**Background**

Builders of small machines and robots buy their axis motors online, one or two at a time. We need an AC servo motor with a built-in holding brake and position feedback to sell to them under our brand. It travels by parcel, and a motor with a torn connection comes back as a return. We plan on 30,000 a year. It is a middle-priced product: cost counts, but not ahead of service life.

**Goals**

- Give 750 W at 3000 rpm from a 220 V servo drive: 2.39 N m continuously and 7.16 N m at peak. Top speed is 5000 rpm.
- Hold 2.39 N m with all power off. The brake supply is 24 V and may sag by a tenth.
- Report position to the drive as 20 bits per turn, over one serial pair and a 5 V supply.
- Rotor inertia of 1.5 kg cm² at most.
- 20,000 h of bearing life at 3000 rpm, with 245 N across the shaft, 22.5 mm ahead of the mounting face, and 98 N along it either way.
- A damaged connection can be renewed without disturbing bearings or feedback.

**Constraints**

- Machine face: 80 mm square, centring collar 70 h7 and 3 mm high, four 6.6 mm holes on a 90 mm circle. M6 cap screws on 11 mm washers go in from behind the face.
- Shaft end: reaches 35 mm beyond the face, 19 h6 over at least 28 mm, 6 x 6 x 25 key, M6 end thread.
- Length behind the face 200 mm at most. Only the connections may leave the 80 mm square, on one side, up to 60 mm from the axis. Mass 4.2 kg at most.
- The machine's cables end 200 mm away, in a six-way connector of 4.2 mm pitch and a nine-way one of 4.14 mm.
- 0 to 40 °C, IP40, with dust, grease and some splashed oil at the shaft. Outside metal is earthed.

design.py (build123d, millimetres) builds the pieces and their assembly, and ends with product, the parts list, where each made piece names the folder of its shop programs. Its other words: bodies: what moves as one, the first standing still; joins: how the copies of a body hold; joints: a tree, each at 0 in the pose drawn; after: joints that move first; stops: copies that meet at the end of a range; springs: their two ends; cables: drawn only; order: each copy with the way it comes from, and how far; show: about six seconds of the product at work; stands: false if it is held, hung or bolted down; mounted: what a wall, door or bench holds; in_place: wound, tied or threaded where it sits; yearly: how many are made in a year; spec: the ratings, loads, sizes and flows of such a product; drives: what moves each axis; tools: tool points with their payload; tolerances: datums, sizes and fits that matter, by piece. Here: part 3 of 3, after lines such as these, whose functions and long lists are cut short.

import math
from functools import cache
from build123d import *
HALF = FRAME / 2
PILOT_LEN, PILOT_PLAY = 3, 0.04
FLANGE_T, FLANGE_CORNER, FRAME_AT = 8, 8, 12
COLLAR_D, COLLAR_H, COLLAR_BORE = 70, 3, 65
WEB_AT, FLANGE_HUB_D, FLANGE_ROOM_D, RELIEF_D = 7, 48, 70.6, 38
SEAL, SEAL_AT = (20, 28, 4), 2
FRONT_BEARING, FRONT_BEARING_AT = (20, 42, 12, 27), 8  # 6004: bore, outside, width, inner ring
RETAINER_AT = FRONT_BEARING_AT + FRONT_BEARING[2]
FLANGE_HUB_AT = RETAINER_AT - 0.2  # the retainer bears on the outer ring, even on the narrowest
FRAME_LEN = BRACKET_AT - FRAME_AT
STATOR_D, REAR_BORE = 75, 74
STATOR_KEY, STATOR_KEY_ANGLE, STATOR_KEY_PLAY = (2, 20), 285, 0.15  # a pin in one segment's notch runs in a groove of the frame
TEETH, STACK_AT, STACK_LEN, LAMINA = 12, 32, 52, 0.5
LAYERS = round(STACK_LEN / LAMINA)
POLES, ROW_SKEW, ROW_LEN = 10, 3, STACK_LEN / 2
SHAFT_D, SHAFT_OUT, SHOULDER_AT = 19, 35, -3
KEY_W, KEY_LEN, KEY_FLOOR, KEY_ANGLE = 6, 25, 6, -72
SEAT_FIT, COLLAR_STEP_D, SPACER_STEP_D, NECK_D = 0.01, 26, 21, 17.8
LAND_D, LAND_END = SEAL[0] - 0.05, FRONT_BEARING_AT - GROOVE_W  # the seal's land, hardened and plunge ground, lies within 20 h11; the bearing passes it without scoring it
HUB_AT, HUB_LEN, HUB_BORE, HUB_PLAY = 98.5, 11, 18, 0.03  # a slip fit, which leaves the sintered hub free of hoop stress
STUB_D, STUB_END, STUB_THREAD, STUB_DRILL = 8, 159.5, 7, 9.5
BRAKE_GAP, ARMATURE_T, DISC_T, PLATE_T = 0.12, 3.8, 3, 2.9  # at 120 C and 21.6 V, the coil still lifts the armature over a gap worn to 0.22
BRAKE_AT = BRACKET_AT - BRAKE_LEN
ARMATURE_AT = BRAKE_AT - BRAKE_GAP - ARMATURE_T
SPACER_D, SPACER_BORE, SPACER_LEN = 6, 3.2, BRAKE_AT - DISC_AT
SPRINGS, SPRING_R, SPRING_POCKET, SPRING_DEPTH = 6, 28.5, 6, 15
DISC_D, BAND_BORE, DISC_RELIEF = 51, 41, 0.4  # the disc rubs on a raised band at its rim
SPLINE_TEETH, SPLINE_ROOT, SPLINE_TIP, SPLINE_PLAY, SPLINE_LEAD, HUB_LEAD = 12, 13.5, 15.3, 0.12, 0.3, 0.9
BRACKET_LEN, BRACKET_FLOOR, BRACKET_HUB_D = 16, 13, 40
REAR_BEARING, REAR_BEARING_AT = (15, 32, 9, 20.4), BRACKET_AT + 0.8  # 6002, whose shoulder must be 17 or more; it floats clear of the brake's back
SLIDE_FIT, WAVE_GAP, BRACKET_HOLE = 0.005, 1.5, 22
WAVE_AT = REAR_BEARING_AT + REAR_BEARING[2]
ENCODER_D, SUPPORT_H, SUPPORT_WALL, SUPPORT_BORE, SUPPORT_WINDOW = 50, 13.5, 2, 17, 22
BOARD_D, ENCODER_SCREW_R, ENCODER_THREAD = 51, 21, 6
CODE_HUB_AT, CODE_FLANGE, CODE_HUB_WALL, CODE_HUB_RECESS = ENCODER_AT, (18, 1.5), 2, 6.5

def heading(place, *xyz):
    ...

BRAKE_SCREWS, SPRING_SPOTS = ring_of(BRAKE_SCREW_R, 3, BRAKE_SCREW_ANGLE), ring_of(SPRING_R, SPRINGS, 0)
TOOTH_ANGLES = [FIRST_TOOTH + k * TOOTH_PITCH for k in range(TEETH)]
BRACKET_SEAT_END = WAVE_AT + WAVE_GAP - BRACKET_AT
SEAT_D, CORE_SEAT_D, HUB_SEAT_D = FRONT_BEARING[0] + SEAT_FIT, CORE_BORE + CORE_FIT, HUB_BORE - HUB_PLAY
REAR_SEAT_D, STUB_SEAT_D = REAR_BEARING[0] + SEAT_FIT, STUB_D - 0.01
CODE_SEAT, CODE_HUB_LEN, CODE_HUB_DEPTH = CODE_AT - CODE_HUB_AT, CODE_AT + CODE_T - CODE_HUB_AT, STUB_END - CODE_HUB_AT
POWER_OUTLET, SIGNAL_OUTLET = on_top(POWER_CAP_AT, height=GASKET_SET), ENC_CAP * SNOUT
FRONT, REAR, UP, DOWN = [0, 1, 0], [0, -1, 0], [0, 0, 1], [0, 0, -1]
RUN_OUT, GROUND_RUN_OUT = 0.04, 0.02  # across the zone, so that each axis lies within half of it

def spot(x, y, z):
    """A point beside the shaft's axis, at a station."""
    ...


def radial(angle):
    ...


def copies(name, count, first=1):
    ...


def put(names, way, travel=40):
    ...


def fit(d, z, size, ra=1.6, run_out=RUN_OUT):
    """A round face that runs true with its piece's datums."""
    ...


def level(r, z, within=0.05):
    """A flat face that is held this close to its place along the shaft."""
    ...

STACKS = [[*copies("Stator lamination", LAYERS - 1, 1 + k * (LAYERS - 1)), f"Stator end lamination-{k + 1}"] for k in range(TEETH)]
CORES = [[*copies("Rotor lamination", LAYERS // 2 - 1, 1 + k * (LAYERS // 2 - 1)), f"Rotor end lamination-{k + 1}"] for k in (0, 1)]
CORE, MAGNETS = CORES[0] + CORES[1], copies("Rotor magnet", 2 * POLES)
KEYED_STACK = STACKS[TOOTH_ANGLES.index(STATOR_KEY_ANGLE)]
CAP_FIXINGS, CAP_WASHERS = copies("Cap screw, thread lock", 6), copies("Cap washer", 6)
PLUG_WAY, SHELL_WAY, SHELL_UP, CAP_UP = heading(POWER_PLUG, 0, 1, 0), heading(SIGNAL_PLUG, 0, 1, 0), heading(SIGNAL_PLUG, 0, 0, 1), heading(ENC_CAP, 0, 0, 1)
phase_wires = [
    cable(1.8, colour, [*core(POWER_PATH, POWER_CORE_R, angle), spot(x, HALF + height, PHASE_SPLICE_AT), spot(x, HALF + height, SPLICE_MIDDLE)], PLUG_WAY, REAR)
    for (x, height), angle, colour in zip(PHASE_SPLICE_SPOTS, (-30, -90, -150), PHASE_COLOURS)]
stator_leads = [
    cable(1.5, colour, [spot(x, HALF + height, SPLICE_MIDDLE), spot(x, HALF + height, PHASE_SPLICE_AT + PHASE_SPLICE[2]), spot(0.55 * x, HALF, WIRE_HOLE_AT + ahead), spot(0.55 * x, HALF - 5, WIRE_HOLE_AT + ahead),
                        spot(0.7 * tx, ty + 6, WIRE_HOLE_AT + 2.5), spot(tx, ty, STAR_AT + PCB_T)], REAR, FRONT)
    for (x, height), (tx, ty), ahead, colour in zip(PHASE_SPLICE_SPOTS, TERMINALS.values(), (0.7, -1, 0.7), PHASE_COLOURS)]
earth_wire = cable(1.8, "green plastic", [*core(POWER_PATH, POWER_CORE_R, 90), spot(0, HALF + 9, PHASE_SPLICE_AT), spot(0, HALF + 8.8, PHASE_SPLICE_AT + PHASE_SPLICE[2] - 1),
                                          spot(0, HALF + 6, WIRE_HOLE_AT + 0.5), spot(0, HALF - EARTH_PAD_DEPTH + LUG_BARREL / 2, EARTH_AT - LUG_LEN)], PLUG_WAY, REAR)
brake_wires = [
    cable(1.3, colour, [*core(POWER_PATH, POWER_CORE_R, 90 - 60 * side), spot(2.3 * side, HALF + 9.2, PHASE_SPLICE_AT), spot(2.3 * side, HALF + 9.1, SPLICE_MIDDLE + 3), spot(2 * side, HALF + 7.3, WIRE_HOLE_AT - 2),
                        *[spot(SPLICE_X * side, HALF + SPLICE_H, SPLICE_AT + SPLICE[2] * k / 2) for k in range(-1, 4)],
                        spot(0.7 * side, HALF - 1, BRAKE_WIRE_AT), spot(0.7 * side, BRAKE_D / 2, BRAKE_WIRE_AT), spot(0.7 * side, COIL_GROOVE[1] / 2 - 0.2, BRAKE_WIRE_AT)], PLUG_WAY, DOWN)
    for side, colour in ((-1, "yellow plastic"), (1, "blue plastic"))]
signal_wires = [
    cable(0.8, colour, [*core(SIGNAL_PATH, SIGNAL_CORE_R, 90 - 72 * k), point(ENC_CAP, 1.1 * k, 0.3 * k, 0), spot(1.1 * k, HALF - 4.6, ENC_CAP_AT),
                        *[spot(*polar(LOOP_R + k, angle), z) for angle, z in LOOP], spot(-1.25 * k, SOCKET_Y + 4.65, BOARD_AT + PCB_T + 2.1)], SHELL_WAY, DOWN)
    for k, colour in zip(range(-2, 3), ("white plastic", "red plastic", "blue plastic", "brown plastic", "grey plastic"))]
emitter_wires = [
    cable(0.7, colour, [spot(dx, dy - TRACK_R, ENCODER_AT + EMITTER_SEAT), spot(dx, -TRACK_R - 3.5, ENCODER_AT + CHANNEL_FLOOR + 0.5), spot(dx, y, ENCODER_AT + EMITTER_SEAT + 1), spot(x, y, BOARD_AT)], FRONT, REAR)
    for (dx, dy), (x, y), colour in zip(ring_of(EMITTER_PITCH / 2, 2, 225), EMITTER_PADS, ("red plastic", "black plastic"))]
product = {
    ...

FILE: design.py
    "bodies": {
        "frame": ["Frame-1"],
        # The friction disc turns with the rotor; it also floats by half the gap along its hub when the brake opens
        "rotor": ["Shaft-1", "Shaft key-1", "Circlip-1", *CORE, *MAGNETS, *copies("Magnet wrap", 2), *copies("Balance ring", 2), "Hub key-1", "Brake hub-1", "Hub circlip-1", "Friction disc-1",
                  "Front bearing inner ring-1", "Rear bearing inner ring-1", "Encoder hub-1", "Encoder disc-1", "Hub screw, thread lock-1"],
        "armature": ["Brake armature-1"]},

    "joins": [
        *[[a, b, "crimp"] for stack in STACKS + CORES for a, b in zip(stack, stack[1:])],  # the interlocks
        # The ring is closed in a sizing sleeve. The frame, at 200 C, is shrunk over it up to its shoulder, on a film of heat-curing epoxy.
        # The segments stand as an arch, seam on seam, so that one key clocks them all and takes their torque at any heat. Each stack's bond is listed at its end sheet
        *[[stack[-1], "Frame-1", "glue"] for stack in STACKS], ["Stator key-1", KEYED_STACK[-2], "glue"],
        # The impregnating varnish bonds insulators, liners and coil to their tooth.
        *[[f"Tooth insulator-{2 * k + 1 + end}", stack[-end], "glue"] for k, stack in enumerate(STACKS) for end in (0, 1)],
        *[[f"Slot liner-{2 * k + side}", f"Stator coil-{k + 1}", "glue"] for k in range(TEETH) for side in (1, 2)],
        *[[f"Stator coil-{k + 1}", f"Tooth insulator-{2 * k + 2}", "glue"] for k in range(TEETH)],
        *[[name, "Connection board-1", "solder"] for name in copies("Stator coil", TEETH)],
        *[[name, "Shaft-1", "press"] for name in [*CORE, *copies("Balance ring", 2), "Hub key-1", "Shaft key-1", "Front bearing inner ring-1", "Rear bearing inner ring-1"]],
        *[[name, f"{other}-{k // POLES + 1}", "glue"] for k, name in enumerate(MAGNETS) for other in ("Balance ring", "Magnet wrap")],
        ["Brake hub-1", "Shaft-1", "glue"], ["Hub circlip-1", "Shaft-1", "snap"],  # retaining compound keeps the keyed hub from fretting
        ["Shaft seal-1", "Front flange-1", "press"],
        ["Circlip-1", "Shaft-1", "snap"], ["Encoder disc-1", "Encoder hub-1", "glue"], ["Emitter-1", "Encoder support-1", "glue"],
        ["Brake coil-1", "Brake magnet body-1", "glue"], ["Coil lead sleeve-1", "Brake magnet body-1", "glue"],  # potting resin
        ["Photo sensor-1", "Encoder board-1", "solder"], ["Board socket-1", "Encoder board-1", "solder"],
        ["Controller-1", "Encoder board-1", "solder"], ["Line driver-1", "Encoder board-1", "solder"],
        ["Board plug-1", "Board socket-1", "press"],  # it is held by its latch
        ["Shrink sleeve-1", "Power lead-1", "press"],  # shrunk on hot
        ["Power ferrule-1", "Power lead-1", "crimp"], ["Signal ferrule-1", "Signal lead-1", "crimp"],
        ["Power lead-1", "Power grommet-1", "press"], ["Signal lead-1", "Encoder grommet-1", "press"],
        ["Power lead-1", "Power plug-1", "crimp"], ["Signal lead-1", "Signal plug-1", "crimp"]],
    "joints": [
        {"name": "shaft", "type": "hinge", "on": "frame", "moves": "rotor", "at": [0, 0, HALF], "axis": FRONT, "after": {"brake": BRAKE_GAP}},
        {"name": "brake", "type": "slide", "on": "frame", "moves": "armature", "at": list(spot(0, 0, ARMATURE_AT)), "axis": REAR, "range": [0, BRAKE_GAP]}],
    "stops": [{"joint": "brake", "at": 0, "between": ["Brake armature-1", "Friction disc-1"]}, {"joint": "brake", "at": BRAKE_GAP, "between": ["Brake armature-1", "Brake magnet body-1"]}],
    "springs": [{"copy": f"Brake spring-{k}", "from": ["frame", list(spot(x, y, BRAKE_AT + SPRING_DEPTH))], "to": ["armature", list(spot(x, y, BRAKE_AT - BRAKE_GAP))]} for k, (x, y) in enumerate(SPRING_SPOTS, 1)],
    # 0.47 N m/A at 5.1 A and 15.3 A; 5000 rpm. Six springs of 46 N on two faces of 23 mm mean radius hold 4.4 N m at a friction of 0.35,
    # and still 2.8 at 0.25 with the springs a tenth weak and the disc worn.
    "drives": [{"joint": "shaft", "by": [STACKS[0][LAYERS // 4], MAGNETS[0]], "rated": 2.39, "peak": 7.16, "speed": 30000, "brake": True}],
    "tools": [{"on": "Shaft-1", "at": list(spot(0, 0, KEY_LEN / 2 - SHAFT_OUT)), "payload_kg": 25}],
    # Rails, all from the servo drive's cabinet, which also holds the fuses, the overload trip and the stop circuit:
    #   U, V, W  220 V, 5.1 A (15.3 A peak) from the inverter: power plug 1 to 3, power lead, three cores of 0.75 mm2, a splice on each under the power cap,
    #            three stator leads of 0.75 mm2 in PTFE (200 C), connection board, twelve coils in star
    #   earth    power plug 4, green core, lug on the frame's bright pad, lock washer and screw; flange, frame, bracket and cover meet on unpainted faces
    #   brake    24 V, 0.34 A from a relay with a varistor: power plug 5 and 6, two cores of 0.3 mm2, a splice on each under the brake cap, brake coil
    #   encoder  5 V, 0.15 A and one RS-485 pair from the drive: signal plug, signal lead, four cores and the shield's drain wire, board plug; the board feeds the emitter by two wires
    "cables": [*phase_wires, *stator_leads, earth_wire, *brake_wires, *signal_wires, *emitter_wires],
    "order": [
        *[{"group": f"pole {k + 1}", "steps": [
            {"put": [stack[0]]}, *[put(name, REAR, 5) for name in stack[1:]],
            put(f"Slot liner-{2 * k + 1}", radial(TOOTH_ANGLES[k] + 90), 10), put(f"Slot liner-{2 * k + 2}", radial(TOOTH_ANGLES[k] - 90), 10),
            put(f"Tooth insulator-{2 * k + 1}", FRONT, 10), put(f"Tooth insulator-{2 * k + 2}", REAR, 10),
            {"put": [f"Stator coil-{k + 1}"], "in_place": "wound"}]} for k, stack in enumerate(STACKS)],
        # The stator leads are soldered to the board on the bench, and later drawn up through the frame's wire hole.
        {"group": "stator", "steps": [
            {"put": ["@pole 1"]}, *[put(f"@pole {k}", REAR, 80) for k in range(2, TEETH + 1)], put("Connection board-1", REAR, 15), put("Stator key-1", radial(STATOR_KEY_ANGLE), 10)]},
        {"group": "wound frame", "steps": [{"put": ["Frame-1"]}, put("@stator", FRONT, 90)]},
        *[{"group": f"core {k + 1}", "steps": [{"put": [sheets[0]]}, *[put(name, way, 5) for name in sheets[1:]]]} for k, (sheets, way) in enumerate(zip(CORES, (REAR, FRONT)))],
        {"group": "front shield", "steps": [{"put": ["Front flange-1"]}, put("Shaft seal-1", REAR, 25)]},  # a flat mandrel presses the seal home, with the nose on an anvil
        {"group": "rotor", "steps": [  # two pins of the press, through the index holes, set the skew between the cores
            {"put": ["Shaft-1"]}, *[put(name, REAR, 135) for name in ("Balance ring-1", "@core 1", "@core 2", "Balance ring-2")],
            *[put(name, radial(KEY_ANGLE + k // POLES * ROW_SKEW + k * 360 / POLES), 10) for k, name in enumerate(MAGNETS)],
            *[{"put": [name], "in_place": "wound"} for name in copies("Magnet wrap", 2)],
            put("Hub key-1", radial(KEY_ANGLE), 10), put("Brake hub-1", REAR, 65), put("Hub circlip-1", REAR, 55),
            put("Bearing retainer-1", FRONT, 65),  # it hangs on the shaft's collar until its screws draw it to the bearing
            put(["Front bearing inner ring-1", "Front bearing outer ring-1"], FRONT, 60), put("Circlip-1", FRONT, 45),
            # A thin sleeve over the keyway and the land carries the circlip to its groove, and then the seal's lip onto the land.
            put("@front shield", FRONT, 60), put(copies("Retainer screw, thread lock", 3), FRONT)]},
        {"group": "brake", "steps": [  # a mandrel centres the disc until the springs clamp it
            {"put": ["Brake magnet body-1"]}, put("Brake coil-1", FRONT, 20), put("Coil lead sleeve-1", UP, 12), put(copies("Brake spring", SPRINGS), FRONT, 20), put("Brake armature-1", FRONT, 15),
            put(copies("Brake spacer", 3), FRONT, 15), put("Friction disc-1", FRONT, 15), put("Counter plate-1", FRONT, 15), put(copies("Plate screw, thread lock", 3), FRONT, 25)]},
        {"group": "rear shield", "steps": [{"put": ["Rear bracket-1"]}, put("Wave spring-1", FRONT, 25)]},
        # The disc is turned on a mandrel in the hub's bore, and shifted in its play until its ring runs true within 0.005; then its adhesive is cured.
        {"group": "code wheel", "steps": [{"put": ["Encoder hub-1"]}, put("Encoder disc-1", REAR, 10)]},
        {"group": "reader", "steps": [{"put": ["Encoder board-1"]}, put("Photo sensor-1", FRONT, 10), put(["Controller-1", "Line driver-1"], REAR, 10), put("Board socket-1", REAR, 10)]},
        # The nest grips the shaft's output end, whose face stands on the anvil. The wound frame is lowered over the rotor on a guide, against the magnets' pull.
        {"put": ["@rotor"]}, put("@wound frame", REAR, 160), put(copies("Shield screw, thread lock", 4), FRONT, 25),
        # The brake's wires are led out while the frame is open, and the brake is slid onto its hub with no force. Only then is the bearing pressed on, by its inner ring:
        # the force runs down the shaft into the anvil, and the flange stays clear of the nest, so that none of it passes the front bearing's balls.
        put("@brake", REAR, 60), put(["Rear bearing inner ring-1", "Rear bearing outer ring-1"], REAR, 30),
        put("@rear shield", REAR, 30), put(copies("Lock washer M4", 4), REAR, 10), put(copies("Shield screw, thread lock", 4, 5), REAR, 25),
        put(copies("Brake screw, thread lock", 3), REAR, 30),  # the shaft turns the brake to its holes; the coil is switched on while they draw it home, so that the disc centres itself
        # The code wheel goes on at any angle. The reader is centred on the running tracks, within the play of its pilot and pin, before its screws are tightened.
        # On the test stand, direct current then holds the rotor on a pole: the controller stores the angle from there to the index and to the commutation edges,
        # and a table of the wheel's error over one turn against a reference encoder.
        put("Encoder support-1", REAR, 15), put("Emitter-1", REAR, 15), put("@code wheel", REAR, 20), put("Hub screw, thread lock-1", REAR, 15),
        put("@reader", REAR, 10), put(copies("Board screw, thread lock", 2), REAR, 25), put("Board plug-1", UP, 10),
        # The signal cores go through the cover's hole and into the board plug before the cover is closed; their lead, drawn stiff, follows it here
        put("Cover O-ring-1", REAR, 30), put("Encoder cover-1", REAR, 35), put(copies("Lock washer M4", 4, 5), REAR, 10), put(copies("Cover screw", 4), REAR, 40),
        put("Cover gasket-1", CAP_UP, 10), put("Encoder grommet-1", CAP_UP, 10), {"put": ["Signal lead-1"], "in_place": "threaded"}, put("Signal ferrule-1", heading(SIGNAL_OUTLET, 0, -1, 0), 5),
        put("Encoder cap-1", CAP_UP, 20), put(CAP_WASHERS[4:], CAP_UP, 10), put(CAP_FIXINGS[4:], CAP_UP, 20),
        put("Signal plug-1", -SHELL_WAY, 15), put("Clamp shell-1", SHELL_UP, 12), put("Clamp shell-2", -SHELL_UP, 12), put("Shell screw-1", SHELL_UP, 12), put("Shell screw-2", -SHELL_UP, 12),
        # The power lead is joined last, on top of the frame, and can be changed by taking off the two caps.
        put("Frame gasket-1", UP, 10), put("Earth lug-1", UP, 10), put("Lock washer-1", UP, 10), put("Earth screw-1", UP, 10), put("Power grommet-1", UP, 10),
        {"put": ["Power lead-1"], "in_place": "threaded"}, put("Power ferrule-1", REAR, 5), *[put(f"Phase splice-{k}", UP, 10) for k in (2, 1, 3)], put(copies("Brake wire splice", 2), UP, 10),
        put("Seam seal-1", UP, 15), put("Power cap-1", UP, 20), put("Brake cap-1", UP, 20), put(CAP_WASHERS[:4], UP, 10), put(CAP_FIXINGS[:4], UP, 20),
        {"put": ["Shrink sleeve-1"], "in_place": "threaded"}, put("Power plug-1", -PLUG_WAY, 15),
        put("Shaft key-1", radial(KEY_ANGLE), 10)],
    "show": [{"move": {"brake": BRAKE_GAP}, "seconds": 0.4}, {"move": {"shaft": 90}, "seconds": 0.7}, {"move": {"shaft": -90}, "seconds": 1},
             {"move": {"shaft": 1080}, "seconds": 3.4}, {"move": {"brake": 0}, "seconds": 0.5}],
    "spec": {"grams": 3800, "volts": 220, "watts": 750, "ip": 40, "rpm": 5000, "celsius": [0, 40], "mates": [["Front flange-1", "PCD 90"]],
             "loads": [{"on": "Shaft-1", "newtons": 245, "way": DOWN, "at": list(spot(0, 0, KEY_LEN / 2 - SHAFT_OUT))}, {"on": "Shaft-1", "newtons": 98, "way": REAR, "at": list(spot(0, 0, -SHAFT_OUT))},
                       {"joint": "shaft", "newton_metres": 7.16}]},
    "tolerances": {
        "Front flange": {"general": "ISO 2768-mK", "datums": [[HALF - 2, 0, 0], [COLLAR_D / 2, 0, -1]], "features": [
            fit(COLLAR_D, -1, "h7"), fit(FRONT_BEARING[1], FRAME_AT, "H7", 0.8), fit(STATOR_D - PILOT_PLAY, FRAME_AT + 1, "h7"), fit(SEAL[1], SEAL_AT + 2, "H8"),
            level(SEAL[1] / 2 - 2, SEAL_AT), level(HALF - 1.5, FRAME_AT), level(RELIEF_D / 2 + 1, FRONT_BEARING_AT, 0.03), level(FLANGE_HUB_D / 2 - 1, FLANGE_HUB_AT, 0.03)]},
        "Frame": {"general": "ISO 2768-mK", "datums": [[HALF - 1, 0, 0], [STATOR_D / 2, 0, STACK_AT]], "features": [fit(STATOR_D, STACK_AT, "JS6"), fit(REAR_BORE, FRAME_LEN - 2, "H7"), level(HALF - 1, FRAME_LEN)]},
        "Rear bracket": {"general": "ISO 2768-mK", "datums": [[HALF - 1, 0, 0], [(REAR_BORE - PILOT_PLAY) / 2, 0, -1]], "features": [
            fit(REAR_BORE - PILOT_PLAY, -1, "h7"), fit(REAR_BEARING[1] + SLIDE_FIT, 5, "H6", 0.8), level(BRACKET_HOLE / 2 + 2, BRACKET_SEAT_END), level(ENCODER_D / 2, BRACKET_LEN)]},
        "Shaft": {"general": "ISO 2768-mK", "datums": [[COLLAR_STEP_D / 2 - 1.5, 0, RETAINER_AT], [SEAT_D / 2, 0, FRAME_AT]], "features": [
            fit(SHAFT_D, 2 * SHOULDER_AT, "h6", 0.8), fit(SEAT_D, FRAME_AT, "js5", 0.4), fit(REAR_SEAT_D, WAVE_AT - 4, "js5", 0.4, GROUND_RUN_OUT), fit(STUB_SEAT_D, STUB_END - 3, "js5", 0.4, GROUND_RUN_OUT),
            fit(LAND_D, SEAL_AT + 1, "h8", 0.4), fit(HUB_SEAT_D, HUB_AT + HUB_LEN - 0.5, "js6", 0.8), level(HUB_BORE / 2 + 0.5, HUB_AT), level(NECK_D / 2 - 1, REAR_BEARING_AT), level(STUB_D / 2 - 1, STUB_END)]},
        "Brake hub": {"datums": [[-SPLINE_ROOT + 1, 0, 0]], "features": [{"at": [-HUB_BORE / 2, 0, HUB_LEN / 2], "size": "H7"}]},
        # With the flange, frame, bracket and shaft, these two set the encoder's gap.
        "Encoder hub": {"datums": [[STUB_D / 2 - 1, 0, CODE_HUB_DEPTH], [STUB_D / 2, 0, 3]], "features": [{"at": [STUB_D / 2, 0, 3], "size": "H6", "ra": 0.8}, level(CODE_FLANGE[0] / 2 - 1, CODE_SEAT, 0.04)]},
        "Encoder support": {"datums": [[SUPPORT_BORE, 0, 0]], "features": [level(ENCODER_SCREW_R - 2.4, SUPPORT_H, 0.08)]},
        # These three set the brake's air gap.
        "Friction disc": {"datums": [[DISC_D / 2 - 2, 0, 0]], "features": [level(DISC_D / 2 - 2, DISC_T, 0.025)]},
        "Brake armature": {"datums": [[DISC_D / 2, 0, 0]], "features": [level(DISC_D / 2, ARMATURE_T, 0.01)]},
        "Brake spacer": {"datums": [[SPACER_D / 2 - 0.7, 0, 0]], "features": [level(SPACER_D / 2 - 0.7, SPACER_LEN, 0.01)]}},
    "stands": False,
    "mounted": ["Front flange-1"]}
